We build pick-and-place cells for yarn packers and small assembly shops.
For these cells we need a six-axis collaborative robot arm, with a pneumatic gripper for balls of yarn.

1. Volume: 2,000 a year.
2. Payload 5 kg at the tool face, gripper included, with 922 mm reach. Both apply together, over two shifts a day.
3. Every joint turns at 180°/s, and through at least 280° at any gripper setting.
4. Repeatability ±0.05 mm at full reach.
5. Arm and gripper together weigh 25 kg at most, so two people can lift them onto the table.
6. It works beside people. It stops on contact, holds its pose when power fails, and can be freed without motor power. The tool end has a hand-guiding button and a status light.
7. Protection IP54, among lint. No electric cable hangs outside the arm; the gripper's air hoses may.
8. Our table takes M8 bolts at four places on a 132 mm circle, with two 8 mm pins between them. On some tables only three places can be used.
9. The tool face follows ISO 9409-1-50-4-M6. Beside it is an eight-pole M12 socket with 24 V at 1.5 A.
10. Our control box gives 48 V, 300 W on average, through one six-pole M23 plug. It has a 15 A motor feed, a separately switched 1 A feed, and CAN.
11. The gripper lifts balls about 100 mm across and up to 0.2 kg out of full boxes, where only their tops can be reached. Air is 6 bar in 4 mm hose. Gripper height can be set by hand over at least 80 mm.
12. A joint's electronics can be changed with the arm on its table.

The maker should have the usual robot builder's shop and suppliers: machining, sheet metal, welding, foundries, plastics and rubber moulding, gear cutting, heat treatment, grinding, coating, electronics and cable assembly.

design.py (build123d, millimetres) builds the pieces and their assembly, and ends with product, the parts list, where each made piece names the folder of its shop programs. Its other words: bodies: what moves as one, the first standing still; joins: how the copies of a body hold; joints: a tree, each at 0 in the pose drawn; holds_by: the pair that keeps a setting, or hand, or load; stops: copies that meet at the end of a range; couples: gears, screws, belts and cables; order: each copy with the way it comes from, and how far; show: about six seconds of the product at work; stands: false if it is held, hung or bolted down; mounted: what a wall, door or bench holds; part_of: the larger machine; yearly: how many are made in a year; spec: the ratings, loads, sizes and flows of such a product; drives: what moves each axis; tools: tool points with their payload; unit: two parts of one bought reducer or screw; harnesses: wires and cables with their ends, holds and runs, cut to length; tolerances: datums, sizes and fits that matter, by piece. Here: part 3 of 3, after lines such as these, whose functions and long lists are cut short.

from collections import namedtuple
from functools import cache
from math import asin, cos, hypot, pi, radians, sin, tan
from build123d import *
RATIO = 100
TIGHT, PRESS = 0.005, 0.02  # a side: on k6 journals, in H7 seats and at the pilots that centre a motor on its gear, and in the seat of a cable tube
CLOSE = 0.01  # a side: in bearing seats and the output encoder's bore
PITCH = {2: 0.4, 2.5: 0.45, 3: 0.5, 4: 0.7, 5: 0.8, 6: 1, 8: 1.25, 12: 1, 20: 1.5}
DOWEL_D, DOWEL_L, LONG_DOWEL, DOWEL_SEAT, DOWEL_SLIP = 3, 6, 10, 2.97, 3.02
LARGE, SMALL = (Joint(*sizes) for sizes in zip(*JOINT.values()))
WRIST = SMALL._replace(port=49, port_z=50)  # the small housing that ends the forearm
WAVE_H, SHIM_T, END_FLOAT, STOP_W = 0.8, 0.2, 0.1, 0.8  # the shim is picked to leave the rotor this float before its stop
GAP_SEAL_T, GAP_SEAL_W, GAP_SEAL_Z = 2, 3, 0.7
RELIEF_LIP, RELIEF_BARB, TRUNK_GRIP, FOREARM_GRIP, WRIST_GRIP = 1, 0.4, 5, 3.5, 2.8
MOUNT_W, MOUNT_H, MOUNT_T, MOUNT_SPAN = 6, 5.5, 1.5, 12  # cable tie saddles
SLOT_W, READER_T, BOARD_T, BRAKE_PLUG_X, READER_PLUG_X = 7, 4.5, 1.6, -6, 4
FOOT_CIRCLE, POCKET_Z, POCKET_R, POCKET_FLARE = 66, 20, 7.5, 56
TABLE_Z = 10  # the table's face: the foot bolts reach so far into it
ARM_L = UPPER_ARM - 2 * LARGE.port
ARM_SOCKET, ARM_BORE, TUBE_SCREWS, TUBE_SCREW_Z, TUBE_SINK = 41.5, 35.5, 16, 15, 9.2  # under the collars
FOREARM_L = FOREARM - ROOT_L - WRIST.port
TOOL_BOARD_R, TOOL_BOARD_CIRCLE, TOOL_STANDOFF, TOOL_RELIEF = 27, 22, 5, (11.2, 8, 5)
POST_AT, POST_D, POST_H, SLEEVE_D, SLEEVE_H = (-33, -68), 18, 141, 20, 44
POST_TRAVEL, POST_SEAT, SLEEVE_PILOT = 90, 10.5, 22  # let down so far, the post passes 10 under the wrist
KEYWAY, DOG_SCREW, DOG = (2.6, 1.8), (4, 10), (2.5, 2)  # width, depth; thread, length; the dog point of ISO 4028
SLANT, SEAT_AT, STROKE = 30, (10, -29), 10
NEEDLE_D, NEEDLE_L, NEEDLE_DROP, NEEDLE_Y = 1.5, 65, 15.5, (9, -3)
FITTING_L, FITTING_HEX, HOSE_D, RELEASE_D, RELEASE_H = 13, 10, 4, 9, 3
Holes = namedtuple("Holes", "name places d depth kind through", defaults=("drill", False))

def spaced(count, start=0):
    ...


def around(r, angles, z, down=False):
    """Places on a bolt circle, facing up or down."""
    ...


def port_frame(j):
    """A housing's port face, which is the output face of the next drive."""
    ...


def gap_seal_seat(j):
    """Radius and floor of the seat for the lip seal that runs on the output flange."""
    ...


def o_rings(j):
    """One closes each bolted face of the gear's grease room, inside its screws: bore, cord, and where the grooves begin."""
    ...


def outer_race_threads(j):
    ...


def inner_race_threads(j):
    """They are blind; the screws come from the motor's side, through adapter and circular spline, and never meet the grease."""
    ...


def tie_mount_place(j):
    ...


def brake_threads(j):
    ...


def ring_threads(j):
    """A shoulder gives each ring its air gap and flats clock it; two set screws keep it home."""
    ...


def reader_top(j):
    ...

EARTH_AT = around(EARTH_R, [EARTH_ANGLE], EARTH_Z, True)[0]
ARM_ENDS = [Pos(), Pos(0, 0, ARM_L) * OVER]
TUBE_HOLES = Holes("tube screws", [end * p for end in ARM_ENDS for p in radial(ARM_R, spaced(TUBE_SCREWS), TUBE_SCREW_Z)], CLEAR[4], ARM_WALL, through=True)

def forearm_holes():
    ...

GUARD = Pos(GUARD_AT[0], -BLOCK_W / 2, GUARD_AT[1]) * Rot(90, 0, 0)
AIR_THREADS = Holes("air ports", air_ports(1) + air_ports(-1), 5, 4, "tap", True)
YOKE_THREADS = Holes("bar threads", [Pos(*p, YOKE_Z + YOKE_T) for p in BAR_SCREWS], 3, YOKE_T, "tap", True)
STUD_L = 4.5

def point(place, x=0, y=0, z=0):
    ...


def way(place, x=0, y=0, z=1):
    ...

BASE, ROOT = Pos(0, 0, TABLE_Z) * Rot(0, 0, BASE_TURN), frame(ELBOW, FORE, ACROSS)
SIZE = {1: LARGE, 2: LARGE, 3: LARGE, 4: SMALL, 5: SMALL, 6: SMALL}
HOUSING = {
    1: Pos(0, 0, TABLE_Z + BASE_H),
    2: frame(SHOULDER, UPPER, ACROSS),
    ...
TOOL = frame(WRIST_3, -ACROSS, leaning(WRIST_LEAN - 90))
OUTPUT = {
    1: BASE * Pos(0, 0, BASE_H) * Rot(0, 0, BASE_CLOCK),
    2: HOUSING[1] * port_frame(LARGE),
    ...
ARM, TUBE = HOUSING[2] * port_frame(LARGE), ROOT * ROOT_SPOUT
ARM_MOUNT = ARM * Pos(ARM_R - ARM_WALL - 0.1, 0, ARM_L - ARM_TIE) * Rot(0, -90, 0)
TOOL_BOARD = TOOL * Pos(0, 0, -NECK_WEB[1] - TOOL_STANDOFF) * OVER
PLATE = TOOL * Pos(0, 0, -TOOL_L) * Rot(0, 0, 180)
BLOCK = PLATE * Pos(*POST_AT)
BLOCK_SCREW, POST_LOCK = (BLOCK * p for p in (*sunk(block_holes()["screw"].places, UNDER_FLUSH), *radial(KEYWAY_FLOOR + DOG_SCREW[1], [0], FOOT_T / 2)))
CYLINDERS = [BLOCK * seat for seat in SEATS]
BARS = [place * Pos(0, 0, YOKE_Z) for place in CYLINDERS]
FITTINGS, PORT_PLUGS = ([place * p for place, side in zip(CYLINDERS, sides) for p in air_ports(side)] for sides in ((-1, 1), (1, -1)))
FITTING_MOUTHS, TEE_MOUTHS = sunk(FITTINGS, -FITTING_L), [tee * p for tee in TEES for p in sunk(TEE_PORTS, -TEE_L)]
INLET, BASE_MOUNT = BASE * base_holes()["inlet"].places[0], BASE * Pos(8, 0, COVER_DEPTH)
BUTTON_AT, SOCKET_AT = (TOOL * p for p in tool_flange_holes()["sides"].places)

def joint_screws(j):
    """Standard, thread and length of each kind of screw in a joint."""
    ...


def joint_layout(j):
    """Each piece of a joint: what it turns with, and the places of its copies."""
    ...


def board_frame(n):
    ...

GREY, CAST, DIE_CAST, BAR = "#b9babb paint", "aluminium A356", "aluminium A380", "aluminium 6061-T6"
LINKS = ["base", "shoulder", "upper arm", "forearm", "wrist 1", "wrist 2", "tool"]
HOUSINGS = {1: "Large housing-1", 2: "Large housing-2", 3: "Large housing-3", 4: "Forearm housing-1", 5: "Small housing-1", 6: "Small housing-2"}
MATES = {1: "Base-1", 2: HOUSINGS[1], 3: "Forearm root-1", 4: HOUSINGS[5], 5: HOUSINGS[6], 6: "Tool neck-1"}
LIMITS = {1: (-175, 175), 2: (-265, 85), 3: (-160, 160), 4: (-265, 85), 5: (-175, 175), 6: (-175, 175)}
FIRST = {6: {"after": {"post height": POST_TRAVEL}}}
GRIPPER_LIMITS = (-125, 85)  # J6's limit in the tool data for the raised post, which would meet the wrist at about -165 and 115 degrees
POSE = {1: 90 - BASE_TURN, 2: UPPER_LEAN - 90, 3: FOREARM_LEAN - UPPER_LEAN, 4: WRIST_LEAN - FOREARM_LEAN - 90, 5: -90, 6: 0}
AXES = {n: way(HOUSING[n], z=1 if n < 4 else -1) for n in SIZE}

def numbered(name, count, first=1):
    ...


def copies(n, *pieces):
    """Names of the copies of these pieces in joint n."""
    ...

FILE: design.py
def body_of(n, side):
    """J1 and J2 stand on their outputs; the other drives turn theirs."""
    return f"J{n} rotor" if side == "rotor" else LINKS[n if (side == "housing") == (n < 3) else n - 1]


def made(name, material, finish):
    return {name: {"folder": name.lower().replace(" ", "_"), "material": material, "finish": finish}}


def bought(what, finish, grams, *patterns, material="steel"):
    threads = [{"male": False, "d": h.d, "pitch": PITCH[h.d], "from": point(p), "to": point(p, z=-h.depth)} for h in patterns for p in h.places]
    return {"bought": what, "finish": finish, "material": material, "grams": grams, "threads": threads}


def with_stud(part, d, length):
    return {**part, "threads": [*part["threads"], {"male": True, "d": d, "pitch": PITCH[d], "from": [0, 0, 0], "to": [0, 0, -length]}]}


def screw(standard, d, length, finish="blackened steel"):
    """Each screw is locked: by medium threadlocker, or by a nylon patch where it passes through plastic."""
    return {"bought": f"{standard} M{d}x{length}", "finish": finish}


def standoff(d, length):
    thread = Holes("thread", [Pos(0, 0, length)], d, min(6, length - 0.5))
    return with_stud(bought(f"hexagon spacer M{d} x {length}, male-female", "brass", round(length * d / 16, 1), thread, material="brass"), d, STUD_L)


def strain_relief(sizes, grip):
    return bought(f"split strain relief bush, grips {grip} mm, for a {sizes[0]} x {sizes[1]} double-D hole in {BOARD_T} mm", "black plastic", round(sizes[0] * sizes[1] / 180, 1), material="PA6")


DOWEL = {"bought": f"ISO2338 {DOWEL_D}x{DOWEL_L}"}
TIE_MOUNT, BONDED_MOUNT = (bought(f"cable tie saddle {MOUNT_SPAN + MOUNT_W} x {MOUNT_W}, {how}", "white plastic", 0.2, material="PA6") for how in ("for two M2 screws", "for bonding"))


def joint_pieces(j):
    def pick(large, small):
        return large if j is LARGE else small

    def lip_seal(track, r, width, grams):
        return bought(f"radial lip seal {2 * track:g}x{2 * r:g}x{width}", "black rubber", grams, material="rubber NBR")

    gear = f"strain wave reducer, hat type, high-torque series, size {pick(25, 14)}, {RATIO}:1"
    race = f"crossed roller bearing, sealed, {2 * j.gear_r} mm, with pilots and bolt holes for size {pick(25, 14)}"
    motor = pick("frameless servo motor 85 x 16, 48 V 630 W, 2 Nm, 3000 rpm", "frameless servo motor 52 x 8, 48 V 80 W, 0.25 Nm, 3000 rpm")
    brake = pick("spring-applied hollow brake 48 V 7 W, 1.6 Nm", "spring-applied hollow brake 48 V 4 W, 0.25 Nm")
    steady = pick("ball bearing 6704-2RS 20x27x4", "ball bearing 6701-2RS 12x18x4")
    front, rear = pick("ball bearing 6807-2RS 35x47x7", "ball bearing 6704-2RS 20x27x4"), pick("ball bearing 6806-2RS 30x42x7", "ball bearing 6803-2RS 17x26x5")
    parts = {
        "flexspline": bought(gear, "steel", pick(115, 32)),
        "circular spline": bought(gear, "blackened steel", pick(215, 45)),
        "wave generator": bought(gear, "steel", pick(150, 28)),
        "outer race": bought(race, "steel", pick(430, 145), outer_race_threads(j)),
        "inner race": bought(race, "steel", pick(400, 100), inner_race_threads(j)),
        "stator": bought(motor, "copper", pick(570, 120)),
        "rotor": bought(motor, "nickel", pick(150, 28)),
        "front bearing inner": bought(front, "steel", pick(11, 2)),
        "front bearing outer": bought(front, "steel", pick(18, 4)),
        "rear bearing inner": bought(rear, "steel", pick(10, 3)),
        "rear bearing outer": bought(rear, "steel", pick(16, 5)),
        "wave spring": bought(f"wave washer for bearing preload, {j.rear_bearing[1]} mm, free height {2 * WAVE_H}, {j.preload} N as fitted", "blackened steel", pick(0.6, 0.3)),
        "shim": bought(f"shim ring for a {j.rear_bearing[1]} mm bearing, {SHIM_T} thick, from a set in steps of 0.05", "steel", pick(0.4, 0.3)),
        "tube bearing inner": bought(steady, "steel", pick(2, 1)),
        "tube bearing outer": bought(steady, "steel", pick(4, 2)),
        "shaft seal": lip_seal(j.collar_r, *j.seal, pick(3, 1)),
        "inner seal": lip_seal(j.tube_r, *j.inner_seal, pick(1.5, 0.6)),
        "gap seal": lip_seal(j.flange_r, gap_seal_seat(j)[0], GAP_SEAL_W, pick(4, 2.5)),
        "brake": bought(brake, "zinc steel", pick(330, 115), *brake_threads(j)),
        "brake disc": bought(brake, "dark grey plastic", pick(35, 10)),
        "motor encoder ring": bought(f"magnetic code ring {2 * j.ring_r:g} x {2 * j.ring_bore:g}, 19 bit, on a flatted hub with a bearing seat", "blackened steel", pick(41, 21), ring_threads(j)[0]),
        "output encoder ring": bought(f"magnetic code ring {2 * j.ring_r:g} x {2 * j.tube_r}, 17 bit, on a flatted hub", "blackened steel", pick(23, 10), ring_threads(j)[1]),
        "encoder reader": bought(f"two-sided absolute encoder read head for {2 * j.ring_r:g} mm rings, 3.3 V 0.2 W", "green plastic", pick(4, 3), material="FR4"),
        "standoff": standoff(j.fixing, j.standoff),
        "tie mount": TIE_MOUNT,
        "output dowel": DOWEL,
        "carrier dowel": {"bought": f"ISO2338 {DOWEL_D}x{LONG_DOWEL}"},
        **{name: {"bought": f"ORING {bore:g}x{cord:g}", "finish": "black rubber", "material": "rubber NBR"} for name, (bore, cord, _) in o_rings(j).items()},
        **{name: screw(*sizes) for name, sizes in joint_screws(j).items()},
    }
    return {
        **made(f"{j.name} housing", DIE_CAST, GREY),
        **made(f"{j.name} lid", "ABS", "#b9babb plastic"),
        **made(f"{j.name} lid gasket", "foam", "black foam"),
        **made(f"{j.name} rim", "ABS", "#d9481a plastic"),
        **made(f"{j.name} output flange", "steel C45", "blackened steel"),
        **made(f"{j.name} cable tube", "alloy steel 42CrMo4", "blackened steel"),
        **made(f"{j.name} cable bush", "acetal (POM)", "white plastic"),
        **made(f"{j.name} cable sleeve", "acetal (POM)", "white plastic"),
        **made(f"{j.name} gear adapter", BAR, "aluminium"),
        **made(f"{j.name} motor carrier", BAR, "aluminium"),
        **made(f"{j.name} end shield", BAR, "aluminium"),
        **made(f"{j.name} rotor shaft", "alloy steel 42CrMo4", "steel"),
        **made(f"{j.name} drive board", "FR4", "green plastic"),
        **{f"{j.name} {name}": part for name, part in parts.items()},
    }


CYLINDER = "pneumatic guided cylinder, bore 10, stroke 10, 6 bar"
AIR_FITTING, AIR_TEE = (f"push-in {kind} for {HOSE_D} mm hose" for kind in ("fitting M5", "tee"))
pieces = {
    **made("Base", CAST, GREY),
    **made("Base cover", "aluminium 5052-H32", "aluminium"),
    **made("Upper arm tube", BAR, GREY),
    **made("Arm flange", BAR, "aluminium"),
    **made("Collar", "TPE", "#45484d plastic"),
    **made("Forearm root", CAST, GREY),
    **made("Forearm tube", BAR, GREY),
    **made("Forearm housing", DIE_CAST, GREY),
    **joint_pieces(LARGE),

    **joint_pieces(SMALL),
    **made("Tool neck", BAR, GREY),
    **made("Light ring", "PC", "#a9bfee plastic"),
    **made("Tool flange", BAR, GREY),
    **made("Tool board", "FR4", "green plastic"),
    **made("Gripper plate", "aluminium 7075-T6", "#16181f anodised aluminium"),
    **made("Centring boss", BAR, "aluminium"),
    **made("Gripper block", BAR, "#101c46 anodised aluminium"),
    **made("Post foot", BAR, "aluminium"),
    **made("Post sleeve", "stainless steel 303", "stainless steel"),
    **made("Post", BAR, "aluminium"),
    **made("Needle bar", BAR, "aluminium"),
    **made("Needle keeper", BAR, "aluminium"),
    **made("Yarn guard", "stainless steel 304", "stainless steel"),
    "Base socket": with_stud(bought("M23 panel socket, 6 poles, 28 A, M20 thread", "nickel", 55, material="brass"), 20, 11),
    "Tool socket": with_stud(bought("M12 panel socket, 8 poles, 2 A, M12 thread", "nickel", 14, material="brass"), 12, 11),
    "Button": with_stud(bought("sealed push button 12 mm, 24 V 0.1 A", "stainless steel", 8), 12, 9),
    "Cylinder body": bought(CYLINDER, "aluminium", 26, AIR_THREADS, material="aluminium"),
    "Cylinder yoke": bought(CYLINDER, "aluminium", 11, YOKE_THREADS, material="aluminium"),
    "Needle": bought(f"hardened gripper needle {NEEDLE_D} x {NEEDLE_L}, headed", "steel", 1),
    "Air fitting": with_stud(bought(AIR_FITTING, "nickel", 7, material="brass"), 5, 3.5),
    "Fitting release ring": bought(AIR_FITTING, "#17479e plastic", 0.2, material="acetal (POM)"),
    "Air tee": bought(AIR_TEE, "black plastic", 5, material="PBT-GF30"),
    "Tee release ring": bought(AIR_TEE, "#17479e plastic", 0.2, material="acetal (POM)"),
    "Cover screw": screw("ISO7380", 3, 8),
    "Earth screw": screw("ISO4762", 4, 8, "zinc steel"),
    "Foot bolt": {**screw("ISO4762", 8, POCKET_Z + TABLE_Z), "hosted": True},  # into the table's T-slots; the foot's fourth hole stands empty
    "Arm screw": screw("ISO4762", 4, 12),
    "Tube screw": screw("ISO10642", 4, 10),
    "Tool flange screw": screw("ISO4762", 3, 25),
    "Tool board screw": screw("ISO4762", 2.5, 5),
    "Gripper screw": screw("ISO7380", 6, 12, "stainless steel"),
    "Block screw": screw("ISO10642", 4, 10),
    "Post set screw": with_stud(bought("dog-point set screw ISO 4028 M{}x{}".format(*DOG_SCREW), "blackened steel", 0.6), DOG_SCREW[0], DOG_SCREW[1] - DOG[1]),
    "Post screw": screw("ISO7380", 4, 10, "stainless steel"),
    "Cylinder screw": screw("ISO4762", 3, 25, "stainless steel"),
    "Bar screw": screw("ISO10642", 3, 8, "stainless steel"),
    "Needle keeper screw": screw("ISO7380", 4, 10, "stainless steel"),
    "Port plug": screw("ISO4026", 5, 4, "stainless steel"),  # with thread sealant, in the cylinders' spare ports
    "Tool standoff": standoff(SMALL.fixing, TOOL_STANDOFF),
    "Trunk strain relief": strain_relief(LARGE.relief, TRUNK_GRIP),
    "Elbow strain relief": strain_relief(LARGE.relief, FOREARM_GRIP),
    "Wrist strain relief": strain_relief(SMALL.relief, WRIST_GRIP),
    "Tool strain relief": strain_relief(TOOL_RELIEF, WRIST_GRIP),
    "Base tie mount": BONDED_MOUNT,
    "Arm tie mount": BONDED_MOUNT,
    "Arm dowel": DOWEL,
    "Forearm pin": DOWEL,
    "Tool flange dowel": DOWEL,
    "Gripper pin": {"bought": "ISO2338 6x10"},
}

RELIEFS = dict(zip((*SIZE, "tool"), (*numbered("Trunk strain relief", 2), "Elbow strain relief-1", *numbered("Wrist strain relief", 3), "Tool strain relief-1")))
bodies = {name: [] for name in LINKS}
for n, j in SIZE.items():
    bodies[body_of(n, "housing")] += [HOUSINGS[n], RELIEFS[n]]
    for piece, (side, _) in joint_layout(j).items():
        bodies.setdefault(body_of(n, side), []).extend(copies(n, piece))
bodies["upper arm"] += ["Upper arm tube-1", "Arm tie mount-1", *numbered("Arm flange", 2), *numbered("Collar", 2), *numbered("Arm screw", 24), *numbered("Tube screw", 2 * TUBE_SCREWS), *numbered("Arm dowel", 2)]
bodies["forearm"] += ["Forearm root-1", "Forearm tube-1", *numbered("Forearm pin", 2)]
TOOL_COUNTS = {
    "Tool neck": 1, "Light ring": 1, "Tool flange": 1, "Tool flange dowel": 1, "Tool flange screw": 8, "Tool standoff": 3, "Tool board": 1, "Tool board screw": 3, "Button": 1, "Tool socket": 1,
    "Gripper plate": 1, "Centring boss": 1, "Gripper pin": 1, "Gripper screw": 4, "Post foot": 1, "Post sleeve": 1, "Post set screw": 1, "Post screw": 2,
}
HEAD_COUNTS = {
    "Post": 1, "Gripper block": 1, "Block screw": 1, "Yarn guard": 1, "Cylinder body": 2, "Cylinder screw": 4,
    "Air fitting": 4, "Fitting release ring": 4, "Air tee": 2, "Tee release ring": 6, "Port plug": 4,
}
bodies["tool"] += [name for piece, count in TOOL_COUNTS.items() for name in numbered(piece, count)] + [RELIEFS["tool"]]
bodies["needle head"] = [name for piece, count in HEAD_COUNTS.items() for name in numbered(piece, count)]
for k in (1, 2):
    bodies[f"needles {k}"] = [f"Cylinder yoke-{k}", f"Needle bar-{k}", f"Needle keeper-{k}", f"Needle keeper screw-{k}", *numbered("Needle", 2, 2 * k - 1), *numbered("Bar screw", 2, 2 * k - 1)]


def joint_joins(n):
    pairs = [
        ("cable tube", "output flange", "press"), ("inner seal", "rotor shaft", "press"), ("tube bearing inner", "cable tube", "press"), ("tube bearing outer", "motor encoder ring", "glue"),
        ("shaft seal", "motor carrier", "press"), ("carrier dowel", "gear adapter", "press"), ("front bearing outer", "motor carrier", "glue"), ("stator", "motor carrier", "glue"),
        ("front bearing inner", "rotor shaft", "press"), ("rear bearing inner", "rotor shaft", "press"), ("rotor", "rotor shaft", "glue"),
    ]
    others = [[*copies(n, "output dowel"), MATES[n], "press"], [*copies(n, "gap seal"), HOUSINGS[n], "press"], [RELIEFS[n], *copies(n, "drive board"), "snap"]]
    return [[name, *copies(n, seat), how] for piece, seat, how in pairs for name in copies(n, piece)] + others


# Glue is retaining compound on round seats, epoxy at the forearm and the tie mounts in base and arm, and clear silicone at the light ring.
# The metal faces between links, and the base cover, go together with flange sealant
joins = [
    *[join for n in SIZE for join in joint_joins(n)],
    *[[f"Arm dowel-{k}", HOUSINGS[k + 1], "press"] for k in (1, 2)],
    ["Base tie mount-1", "Base cover-1", "glue"],
    ["Arm tie mount-1", "Upper arm tube-1", "glue"],
    ["Forearm tube-1", "Forearm root-1", "glue"],
    ["Forearm tube-1", HOUSINGS[4], "glue"],
    *[[f"Forearm pin-{k}", "Forearm tube-1", "press"] for k in (1, 2)],
    ["Light ring-1", "Tool neck-1", "glue"],
    ["Tool flange dowel-1", "Tool neck-1", "press"],
    [RELIEFS["tool"], "Tool board-1", "snap"],
    ["Centring boss-1", "Gripper plate-1", "press"],
    ["Gripper pin-1", "Gripper plate-1", "glue"],
    ["Post sleeve-1", "Post foot-1", "glue"],
    ["Yarn guard-1", "Gripper block-1", "glue"],
]


# ---------------------------------------------------------------- order of assembly
def put(names, place, travel, z=1):
    """A step that brings copies in along the z of a place."""
    return {"put": [names] if isinstance(names, str) else names, "from": way(place, z=z), "travel": travel}


def group(name, first, *steps):
    return {"group": name, "steps": [{"put": [first] if isinstance(first, str) else first}, *steps]}


def drive_steps(n):
    """Gear and motor are built apart. The wave generator enters last, from the toothed end, into splines that are bolted up on their pilots;
    the shaft is turned by hand as it goes in, and the mesh is checked for run-out before the brake goes on."""
    j, place = SIZE[n], HOUSING[n]

    def rear(*pieces):
        return put(copies(n, *pieces), place, j.end)

    def front(*pieces):
        return put(copies(n, *pieces), place, 40, -1)

    def side(piece):
        turns_with, places = joint_layout(j)[piece]
        return [put(name, (OUTPUT[n] if turns_with == "output" else place) * p, 20) for name, p in zip(copies(n, piece), places)]

    (flange_ring, race_ring), (front_ring, rear_ring) = copies(n, "brim O-ring"), copies(n, "spline O-ring")
    return [
        group(f"hollow shaft {n}", copies(n, "output flange"), rear("cable bush"), rear("cable tube"), rear("cable sleeve"), put(flange_ring, place, j.end)),
        group(f"adapter {n}", copies(n, "gear adapter"), rear("carrier dowel")),
        group(
            f"gear {n}", copies(n, "outer race", "inner race"), put(race_ring, place, 40, -1), front("flexspline"), put(f"@hollow shaft {n}", place, j.end, -1), front("keeper screw"),
            put(front_ring, place, j.end), rear("circular spline"), put(rear_ring, place, j.end), put(f"@adapter {n}", place, j.end), rear("gear screw"), rear("carrier O-ring"),
        ),
        group(f"rotor {n}", copies(n, "rotor shaft"), rear("front bearing inner", "front bearing outer"), rear("rotor"), rear("rear bearing inner", "rear bearing outer"), front("inner seal")),
        group(
            f"motor {n}", copies(n, "motor carrier"), front("shaft seal"), rear("stator"), put(f"@rotor {n}", place, j.end),
            rear("shim"), rear("wave spring"), rear("end shield"), *side("shield screw"), front("wave generator"), front("cam screw"),
        ),
        group(
            f"drive {n}", f"@gear {n}", put(f"@motor {n}", place, j.end), rear("carrier screw"), rear("brake", "brake disc"), rear("brake screw"),
            rear("motor encoder ring"), *side("motor ring screw"), rear("tube bearing inner", "tube bearing outer"), rear("encoder reader"), rear("reader screw"),
            rear("output encoder ring"), *side("output ring screw"), rear("tie mount"), rear("tie mount screw"),
        ),
        group(f"housing {n}", HOUSINGS[n], front("gap seal")),
    ]


def from_lid(n, *pieces):
    return [put(copies(n, piece), HOUSING[n], SIZE[n].end + 10) for piece in pieces]


def bolt_drive(n):
    """The drive's output goes onto the link that it turns against."""
    return [*from_lid(n, "output dowel"), put(f"@drive {n}", HOUSING[n], 30), *from_lid(n, "output screw")]


def close_joint(n, name, z):
    """Housing and drive slide together, and are screwed from the lid's end. The strain relief goes in once the bus is through the board."""
    return [put(name, HOUSING[n], SIZE[n].end + 10, z), *from_lid(n, "mounting screw", "standoff", "drive board", "board screw")]


def arm_flange_steps(k):
    """Each flange is bolted to its port before the tube is there, so a straight driver reaches the screws."""
    place = ARM * ARM_ENDS[k - 1]
    return [put(f"Arm dowel-{k}", place, 20), put(f"Arm flange-{k}", place, 20), put(numbered("Arm screw", LARGE.bolts, (k - 1) * LARGE.bolts + 1), place, 40)]


TUBE_STEPS = [put(name, ARM * p, 20) for name, p in zip(numbered("Tube screw", 2 * TUBE_SCREWS), TUBE_HOLES.places)]
PARKED = {"aside": {"Collar-2": way(ARM, z=-40)}}  # the upper collar waits further down the tube
order = [
    *[step for n in SIZE for step in drive_steps(n)],
    group("neck", MATES[6], put("Tool flange dowel-1", TOOL, 10, -1)),
    *[group(f"output {n}", mate, *bolt_drive(n)) for n, mate in ((3, MATES[3]), (4, "@housing 5"), (5, "@housing 6"), (6, "@neck"))],
    group("flange", "Tool flange-1", put("Button-1", BUTTON_AT, 30), put("Tool socket-1", SOCKET_AT, 30)),
    *[
        group(f"needles {k}", f"Needle bar-{k}", put(numbered("Needle", 2, 2 * k - 1), bar, NEEDLE_L + 5), put(f"Needle keeper-{k}", bar, 10), put(f"Needle keeper screw-{k}", bar, 20))
        for k, bar in enumerate(BARS, 1)
    ],
    group("post holder", "Post sleeve-1", put("Post foot-1", PLATE, SLEEVE_H + 5)),
    group("needle head", "Gripper block-1", put("Post-1", PLATE, 20), put("Block screw-1", BLOCK_SCREW, 20), put("Yarn guard-1", BLOCK * GUARD, 15)),
    group(
        "gripper", "Gripper plate-1", put("Centring boss-1", PLATE, 20), put("Gripper pin-1", PLATE, 20), put("@post holder", PLATE, 20), put(numbered("Post screw", 2), PLATE, 20),
        put("@needle head", PLATE, POST_H + 10, -1), put("Post set screw-1", POST_LOCK, 20),
    ),
    {"put": ["Base-1"]},
    put("Base socket-1", INLET, 30), put("Earth screw-1", BASE * EARTH_AT, 30),
    put("Base cover-1", BASE, 20, -1), put(numbered("Cover screw", 4), BASE, 20, -1), put("Base tie mount-1", BASE, 90),
    put(numbered("Foot bolt", 3), BASE, 90),
    *bolt_drive(1), *close_joint(1, "@housing 1", 1),
    *bolt_drive(2), *close_joint(2, "@housing 2", 1),
    *arm_flange_steps(1), put("Upper arm tube-1", ARM, 40), *TUBE_STEPS[:TUBE_SCREWS], put("Arm tie mount-1", ARM_MOUNT, 10), put("Collar-1", ARM, ARM_L), put("Collar-2", ARM, 40),
    group("elbow housing", "@housing 3", *arm_flange_steps(2)),
    *[{**step, **PARKED} for step in (put("@elbow housing", ARM, 40), *TUBE_STEPS[TUBE_SCREWS:])],
    *close_joint(3, "@output 3", -1),
    put("Forearm tube-1", TUBE, 40), put("@housing 4", TUBE, 40), put(numbered("Forearm pin", 2), TUBE * forearm_holes().places[0], 20),
    *close_joint(4, "@output 4", -1), *close_joint(5, "@output 5", -1), *close_joint(6, "@output 6", -1),
    *[put(names, TOOL, 50, -1) for names in (numbered("Tool standoff", 3), "Tool board-1", numbered("Tool board screw", 3), RELIEFS["tool"], "Light ring-1", "@flange", numbered("Tool flange screw", 8))],
    *[step for n in SIZE for step in (put(RELIEFS[n], HOUSING[n], 30), *from_lid(n, "lid gasket", "lid", "rim", "rim screw"))],
    put("@gripper", PLATE, 160, -1), put(numbered("Gripper screw", 4), PLATE, 80, -1),
    *[
        put(names, CYLINDERS[k - 1], travel)
        for k in (1, 2)
        for names, travel in (([f"Cylinder body-{k}", f"Cylinder yoke-{k}"], 15), (numbered("Cylinder screw", 2, 2 * k - 1), 50), (f"@needles {k}", 75), (numbered("Bar screw", 2, 2 * k - 1), 20))
    ],
    *[put([f"Air fitting-{k}", f"Fitting release ring-{k}"], place, 20) for k, place in enumerate(FITTINGS, 1)], put(numbered("Port plug", 4), PORT_PLUGS[0], 20),
    *[put([f"Air tee-{k}", *numbered("Tee release ring", 3, 3 * k - 2)], FITTINGS[0], 20) for k in (1, 2)],
]


# ---------------------------------------------------------------- wiring
# The control box feeds two 48 V rails through the base socket, each by a relay of its own, and holds the braking resistor:
# +48V (fuse 15 A; XT30 plugs, two silicone wires to a pole, good for 19 A) for the motors, and SAFE (fuse 1 A) for gate drivers and brakes.
# The stop button ramps the motors down, and both relays then open. SAFE alone lets a brake be released without motor power.
# The rails run with a twisted pair for CAN from board to board; the wrist's thinner wires hang on a 6 A fuse on J3's board (F1, J8).
# In each bore the wires lie loose, are laid straight at the middle of the joint's range, and twist between a tie and a strain relief:
# by up to 1630 degrees a metre in the large bores, where they bear 1770, and by 2070 in the small ones, where they bear 2540.
# Each section is finished and tested on the bench; its plugs pass the bore and the board's hole one after the other.
# A drive board feeds its motor from a three-phase bridge (J3), its brake from a low-side switch (J4) and its read head (J5).
# The tool board makes 24 V, 1.5 A for the tool socket (J2), lights the ring in three colours and reads the button (J3).
def board_top(j):
    return j.brake_z + j.standoff + BOARD_T


def lane(j):
    """Radius of the gap between a drive and its housing, where the wires run."""
    return (j.pilot_r + j.room_r) / 2 - 1


def plug(n, ref):
    return {"board": copies(n, "drive board")[0], "ref": ref, "after": copies(n, "board screw")[0]}


def through_bore(n):
    """From the output face up the cable sleeve."""
    return [point(HOUSING[n], z=z) for z in (0, SIZE[n].wall_z, SIZE[n].brake_z)]


def relief(n):
    place, length = (TOOL_BOARD, TOOL_RELIEF[2]) if n == "tool" else (board_frame(n), SIZE[n].relief[2])
    return {"by": RELIEFS[n], "at": point(place, z=length / 2 - RELIEF_LIP), "along": way(place), "after": RELIEFS[n]}


def tie(n):
    j = SIZE[n]
    return {"tie": copies(n, "tie mount")[0], "at": point(HOUSING[n] * tie_mount_place(j), MOUNT_W / 2 + (3 if j is LARGE else 2), 0, MOUNT_H / 2), "along": way(HOUSING[n]), "after": copies(n, "mounting screw")[0]}


def down_the_wall(n):
    j = SIZE[n]
    return point(HOUSING[n], x=lane(j), z=board_top(j) - 4)


def out_of_port(n, *reaches):
    return [point(HOUSING[n] * port_frame(WRIST if n == 4 else SIZE[n]), z=z) for z in reaches]


def tails(n, end, hold, wall):
    """The bus plugs of a drive's board, toward its wall or its bore, their runs to the first hold, and their pins."""
    j = SIZE[n]
    plugs = list(zip((end, end + "2"), ("J2", "J7") if wall else ("J1", "J6"), j.wall_tails if wall else j.bore_tails))
    via = [down_the_wall(n)] if wall else [point(board_frame(n), x, y, BOARD_T + z) for x, y, z in j.bore_loop]
    power, *signals = ([name, length, *via, hold] for name, _, length in plugs)
    return BusEnd({name: plug(n, ref) for name, ref, _ in plugs}, [power, *({"via": run, "cover": "twisted"} for run in signals)], TWO_PLUGS if signals else ONE_PLUG)


def bus(name, after, holds, run, wire, amps, a, b, rail="+48V", more=()):
    """One section between the ends a and b; wire: the size of the supply's wires, and how many go to a pole."""
    (size, count), pins = wire, {net: ("a" + a.pins[net], "b" + pin) for net, pin in b.pins.items()}
    supply = [[label, *pins[net], f"{size} {colour}", amps / count] for label, net, colour in ((rail, "+48V", "red"), ("GND", "GND", "black"))] * count
    signals = [[net, *pins[net], *SIGNAL_WIRES[net]] for net in pins if net in SIGNAL_WIRES]
    return {"name": name, "after": after, "ends": {**a.plugs, **b.plugs}, "holds": holds, "runs": [run, *a.runs, *b.runs], "wires": [*supply, *signals, *more]}


def bus_through_port(n, beyond, wire, amps):
    """From a drive's board down its wall, out of its port and up the bore of the drive that is bolted there."""
    holds, run = {"tie": tie(n), "relief": relief(beyond)}, ["tie", SIZE[n].bus, *through_bore(beyond), "relief"]
    return bus(f"Bus J{min(n, beyond)} to J{max(n, beyond)}", plug(max(n, beyond), "J1")["after"], holds, run, wire, amps, tails(n, "a", "tie", True), tails(beyond, "b", "relief", False))


def drive_leads(n):
    """Motor, brake and read head come with their leads."""
    j, place = SIZE[n], HOUSING[n]
    large, top, slot = j is LARGE, board_top(j) - 3, j.stack[1] + 2

    def leads(piece, ref, at, out, pitch, length, via, wire, amps, **colours):
        end = {"on": copies(n, piece)[0], "by": "lead", "at": point(place, *at), "out": way(place, *out, 0), "row": way(place, -out[1], out[0], 0), "pitch": pitch}
        wires = [[RAILS.get(net, net), f"a.{k + 1}", f"b.{k + 1}", f"{wire} {colour}", amps] for k, (net, colour) in enumerate(colours.items())]
        return {"name": f"J{n} {piece} leads", "after": end["on"], "ends": {"a": end, "b": plug(n, ref)}, "runs": [["a", length, *[point(place, *p) for p in via], "b"]], "wires": wires}

    return [
        leads("stator", "J3", (1.5 - j.stator_r, 0, slot), (-1, 0), 2, j.leads[0], [(-lane(j), 0, slot + 9), (-lane(j), 0, top)], "AWG16 PTFE" if large else "AWG24 PTFE", 12 if large else 1.7, U="yellow", V="red", W="blue"),
        leads("brake", "J4", (BRAKE_PLUG_X + 1, 0.3 - j.brake_r, j.brake_z - 3), (0, -1), 1.2, j.leads[1], [(BRAKE_PLUG_X + 1, -lane(j), top)], "AWG26 PTFE", 0.2, supply="orange", BRAKE="white"),
        leads("encoder reader", "J5", (0, -j.ring_r - 5.5, reader_top(j) - 0.5), (0, -1), 1, j.leads[2], [(READER_PLUG_X, -lane(j), top)], "AWG30 PTFE", 0.06, logic="red", GND="black", SCK="yellow", MISO="green", CS1="blue", CS2="white"),
    ]


def hoses(name, tee, fittings, length, heading, *onward):
    """Like ports of both cylinders meet in the run of a tee; from its branch one hose goes on to the cell's valve."""

    def socket(copy, mouth):
        return {"on": copy, "by": "fitting", "at": point(mouth, z=RELEASE_H), "out": way(mouth)}

    ends = {f"f{k}": socket(f"Air fitting-{k}", FITTING_MOUTHS[k - 1]) for k in fittings}
    ends |= {f"t{k}": socket(f"Air tee-{tee}", mouth) for k, mouth in enumerate(TEE_MOUTHS[3 * tee - 3 : 3 * tee], 1)}
    ends["valve"] = {"by": "open", "body": "needle head", "at": point(BLOCK, *onward[-1]), "out": way(BLOCK, *heading)}
    runs = [[f"f{k}", branch, f"t{n}"] for n, (k, branch) in enumerate(fittings.items(), 1)] + [["t3", length, *[point(BLOCK, *p) for p in onward[:-1]], "valve"]]
    return {"name": name, "ends": ends, "runs": runs, "cables": [{"kind": "blue PU hose 4x2.5", "d": HOSE_D, "from": run[0], "to": run[-1]} for run in runs]}


RAILS, THREADED = {"supply": "SAFE", "logic": "+3V3"}, {"fitted_in_place": True}
TRUNK_WIRE, FOREARM_WIRE, WRIST_WIRE = ("AWG20 silicone", 2), ("AWG20 flex", 1), ("AWG24 silicone", 1)
CAN_PAIR = "AWG26 flex twisted pair"  # bought twisted, 20 mm lay, 120 ohm; it has no jacket, which would not bear the joints' twist
SIGNAL_WIRES = {"CANH": (f"{CAN_PAIR} yellow", 0.05), "CANL": (f"{CAN_PAIR} green", 0.05), "SAFE": ("AWG26 flex orange", 0.75)}
BusEnd = namedtuple("BusEnd", "plugs runs pins")
BUS_NETS = ("+48V", "GND", "CANH", "CANL", "SAFE")
TWO_PLUGS, ONE_PLUG, INLET_PINS, TOOL_PLUG = (dict(zip(BUS_NETS, pins.split())) for pins in (".2 .1 2.1 2.2 2.3", ".1 .4 .2 .5 .3", ".1 .2 .4 .5 .6", ".1 .4 .2 .5"))
TOOL_PINS = {"AI": "white", "AO": "brown", "DI0": "green", "DI1": "yellow", "TOOL": "grey", "DO0": "pink", "DO1": "blue", "GND": "red"}
INLET_ENDS = {
    "a": {"on": "Base socket-1", "by": "solder", "at": point(INLET, z=-11), "out": way(INLET, z=-1), "pins": {str(k + 1): point(INLET * p) for k, p in enumerate(around(4, spaced(6), -11))}, "after": "Base socket-1"},
    "earth": {"on": "Earth screw-1", "by": "ring M4", "at": point(BASE * EARTH_AT), "out": way(BASE * EARTH_AT, -1, 0, 0), "row": way(BASE * EARTH_AT), "after": "Earth screw-1"},
}
BASE_TIE = {"tie": "Base tie mount-1", "at": point(BASE_MOUNT, z=MOUNT_H + 2.8), "along": way(BASE, -1, 0, 0), "after": "Base tie mount-1"}
ARM_HOLDS = {
    "shoulder": tie(2),
    "tube": {"tie": "Arm tie mount-1", "at": point(ARM_MOUNT, z=MOUNT_H + 3.2), "along": way(ARM), "after": "Arm tie mount-1"},
    "elbow": {"at": point(HOUSING[3], lane(LARGE) - 1, 0, LARGE.brake_z + MOUNT_H / 2), "along": way(HOUSING[3])},
}
harnesses = [
    bus(
        "Bus base to J1", plug(1, "J1")["after"], {"tie": BASE_TIE, "relief": relief(1)}, ["tie", 213, *through_bore(1), "relief"], TRUNK_WIRE, 15,
        BusEnd(INLET_ENDS, [["a", 52, "tie"], ["a", 80, "earth"]], INLET_PINS), tails(1, "b", "relief", False), more=[["PE", "a.3", "earth.1", "AWG16 silicone green-yellow"]],
    ),
    bus_through_port(1, 2, TRUNK_WIRE, 15),
    bus(
        "Bus J2 to J3", plug(3, "J2")["after"], ARM_HOLDS, {"via": ["shoulder", 295, *out_of_port(2, 5), "tube", 110, *out_of_port(3, 0), "elbow"], "cover": "braid"},
        TRUNK_WIRE, 12, tails(2, "a", "shoulder", True), tails(3, "b", "elbow", True),
    ),
    bus(
        "Bus J3 to J4", plug(4, "J2")["after"], {"relief": relief(3), "tie": tie(4)}, ["tie", 560, *out_of_port(4, 5, FOREARM_L), point(ROOT, 15, 0, -45), *through_bore(3), "relief"],
        FOREARM_WIRE, 4.5, BusEnd({"a": plug(3, "J8")}, [["a", 33, "relief"]], ONE_PLUG), tails(4, "b", "tie", True), "WRIST>+48V",
    ),
    bus_through_port(5, 4, WRIST_WIRE, 3.3),
    bus_through_port(6, 5, WRIST_WIRE, 2.1),
    bus(
        "Bus J6 to tool", "Tool board-1", {"relief": relief(6), "tool": relief("tool")}, ["tool", 109, *through_bore(6), "relief"], WRIST_WIRE, 1,
        tails(6, "a", "relief", False), BusEnd({"b": {"board": "Tool board-1", "ref": "J1"}}, [["b", 36, point(TOOL_BOARD, 13, -8, 8), point(TOOL_BOARD, 6, -2, 11), "tool"]], TOOL_PLUG),
    ),
    *[harness for n in SIZE for harness in drive_leads(n)],
    {
        "name": "Tool socket leads", "after": "Tool board-1",
        "ends": {"a": {"board": "Tool board-1", "ref": "J2", **THREADED}, "b": {"on": "Tool socket-1", "by": "lead", "at": point(SOCKET_AT, z=-11), "out": way(SOCKET_AT, z=-1), "pins": {str(k + 1): point(SOCKET_AT * p) for k, p in enumerate(around(2.5, spaced(8), -11))}}},
        "runs": [["a", 65, point(TOOL_BOARD, -3, 10, 16), point(TOOL_BOARD, -6, 20, 14), point(TOOL_BOARD, -17, 12, 14), "b"]],
        "wires": [[net, f"a.{k + 1}", f"b.{k + 1}", f"AWG26 PTFE {colour}", 1.5 if k in (4, 7) else 0.3] for k, (net, colour) in enumerate(TOOL_PINS.items())],
    },
    {
        "name": "Button leads", "after": "Tool board-1",
        "ends": {"a": {"board": "Tool board-1", "ref": "J3"}, "b": {"on": "Button-1", "by": "lead", "at": point(BUTTON_AT, z=-14), "out": way(BUTTON_AT, z=-1), "row": way(BUTTON_AT, 0, 1, 0), "pitch": 2}},
        "runs": [["a", 60, point(TOOL_BOARD, 8, 2, 16), point(TOOL_BOARD, 11, -14, 15), point(TOOL_BOARD, 17, -9, 13), "b"]],
        "wires": [["TEACH", "a.1", "b.1", "AWG28 PTFE white", 0.01], ["GND", "a.2", "b.2", "AWG28 PTFE black", 0.01]],
    },
    hoses("Air, needles in", 1, {2: 105, 4: 105}, 124, (-0.3, 0.8, -0.5), (-2, -72, 40), (12, -72, 58), (35, -105, 82)),
    hoses("Air, needles out", 2, {1: 117, 3: 116}, 30, (0.06, 0.94, -0.34), (-3, -175, -4)),
]


def pilot_tolerances(j):
    """The rotor carries the wave generator without a coupling, so each fit between its bearings and the circular spline is finished close."""

    def fit(r, z, size, **place):
        return {"at": [0, 0, z], "d": 2 * r, "size": size, **place}

    nose, seat = (j.gear_z + j.adapter[1]) / 2, [-j.seat_band, 0]
    features = {
        "gear adapter": [fit(j.spline_r + TIGHT, j.gear_z - 1, "JS6"), fit(j.nose_r, nose, "H6", position=0.01)],
        "motor carrier": [fit(j.nose_r - TIGHT, nose, "js6", position=0.022), fit(j.front_bearing[1] / 2 + CLOSE, j.wall_z - 1, seat, position=0.012), fit(j.shield_r, j.shield[0] + 1, "H6")],
        "end shield": [fit(j.shield_r - TIGHT, 1, "js6"), fit(j.rear_bearing[1] / 2 + CLOSE, 1, seat, position=0.02)],
    }
    return {f"{j.name} {piece}": {"features": fits} for piece, fits in features.items()}


product = {
    "name": "Six-axis collaborative robot arm, 5 kg, 922 mm",
    "yearly": 2000,
    "pieces": pieces,
    "bodies": bodies,
    "joins": joins,
    "joints": [
        *[{"name": f"J{n}", "type": "hinge", "on": LINKS[n - 1], "moves": LINKS[n], "at": point(HOUSING[n]), "axis": AXES[n], "range": [a - POSE[n] for a in LIMITS[n]], **FIRST.get(n, {})} for n in SIZE],
        *[{"name": f"J{n} rotor", "type": "hinge", "on": body_of(n, "housing"), "moves": f"J{n} rotor", "at": point(HOUSING[n], z=j.wall_z), "axis": AXES[n]} for n, j in SIZE.items()],
        {"name": "post height", "type": "slide", "on": "tool", "moves": "needle head", "at": point(BLOCK, z=SLEEVE_H / 2), "axis": way(BLOCK, z=-1), "range": [0, POST_TRAVEL], "holds_by": ["Post set screw-1", "Post-1"]},
        *[{"name": f"needles {k}", "type": "slide", "on": "needle head", "moves": f"needles {k}", "at": point(BARS[k - 1]), "axis": way(BARS[k - 1], z=-1), "range": [0, STROKE]} for k in (1, 2)],
    ],
    "stops": [{"joint": "post height", "at": 0, "between": ["Gripper block-1", "Gripper plate-1"]}, {"joint": "post height", "at": POST_TRAVEL, "between": ["Post-1", "Post set screw-1"]}],
    "couples": [{"follows": f"J{n} rotor", "drive": f"J{n}", "ratio": RATIO if n < 3 else -RATIO, "between": copies(n, "wave generator", "flexspline"), "unit": True} for n in SIZE],
    # Rated is the gears' catalogue figure. They bear 140 and 14 Nm as a cycle's mean, and 204 and 36 Nm at each start and stop.
    # At full speed the motors give 125 and 13 Nm without end, after seals and a gear efficiency of 70%; the brakes hold 160 and 25 Nm.
    "drives": [
        *[{"joint": f"J{n}", "by": copies(n, "stator", "rotor"), "rated": j.torque[0], "peak": j.torque[1], "speed": 180, "brake": True} for n, j in SIZE.items()],
        *[{"joint": f"needles {k}", "by": [f"Cylinder body-{k}", f"Cylinder yoke-{k}"], "rated": 35, "peak": 47, "speed": 200} for k in (1, 2)],
    ],
    "tools": [{"on": "Tool flange-1", "at": point(PLATE), "payload_kg": 5}],
    "tolerances": {**pilot_tolerances(LARGE), **pilot_tolerances(SMALL)},
    "order": order,
    "harnesses": harnesses,
    "show": [
        {"light": True, "seconds": 0.2},
        {"move": {"J2": 13, "J3": -8, "J4": -6}, "seconds": 0.8},
        {"move": {"needles 1": STROKE, "needles 2": STROKE}, "seconds": 0.4},
        {"move": {"J1": 35, "J2": -5, "J3": -30, "J4": 34, "J5": 35, "J6": 45}, "seconds": 1.2},
        {"move": {"J1": 85, "J2": 32, "J3": -42, "J4": 9, "J5": 0, "J6": GRIPPER_LIMITS[1]}, "seconds": 1.4},
        {"move": {"needles 1": 0, "needles 2": 0}, "seconds": 0.4},
        {"move": {"J2": 10, "J3": -35, "J4": 24}, "seconds": 0.7},
        {"move": {f"J{n}": 0 for n in SIZE}, "seconds": 1.3},
    ],
    "stands": False,
    "part_of": "pick-and-place cell, on whose table it is bolted",
    "mounted": ["Base-1", *numbered("Foot bolt", 3)],
    "spec": {"grams": 22400, "volts": 48, "watts": 300, "ip": 54, "mates": [["Base-1", "PCD 132"], ["Tool flange-1", "PCD 50"]]},
}
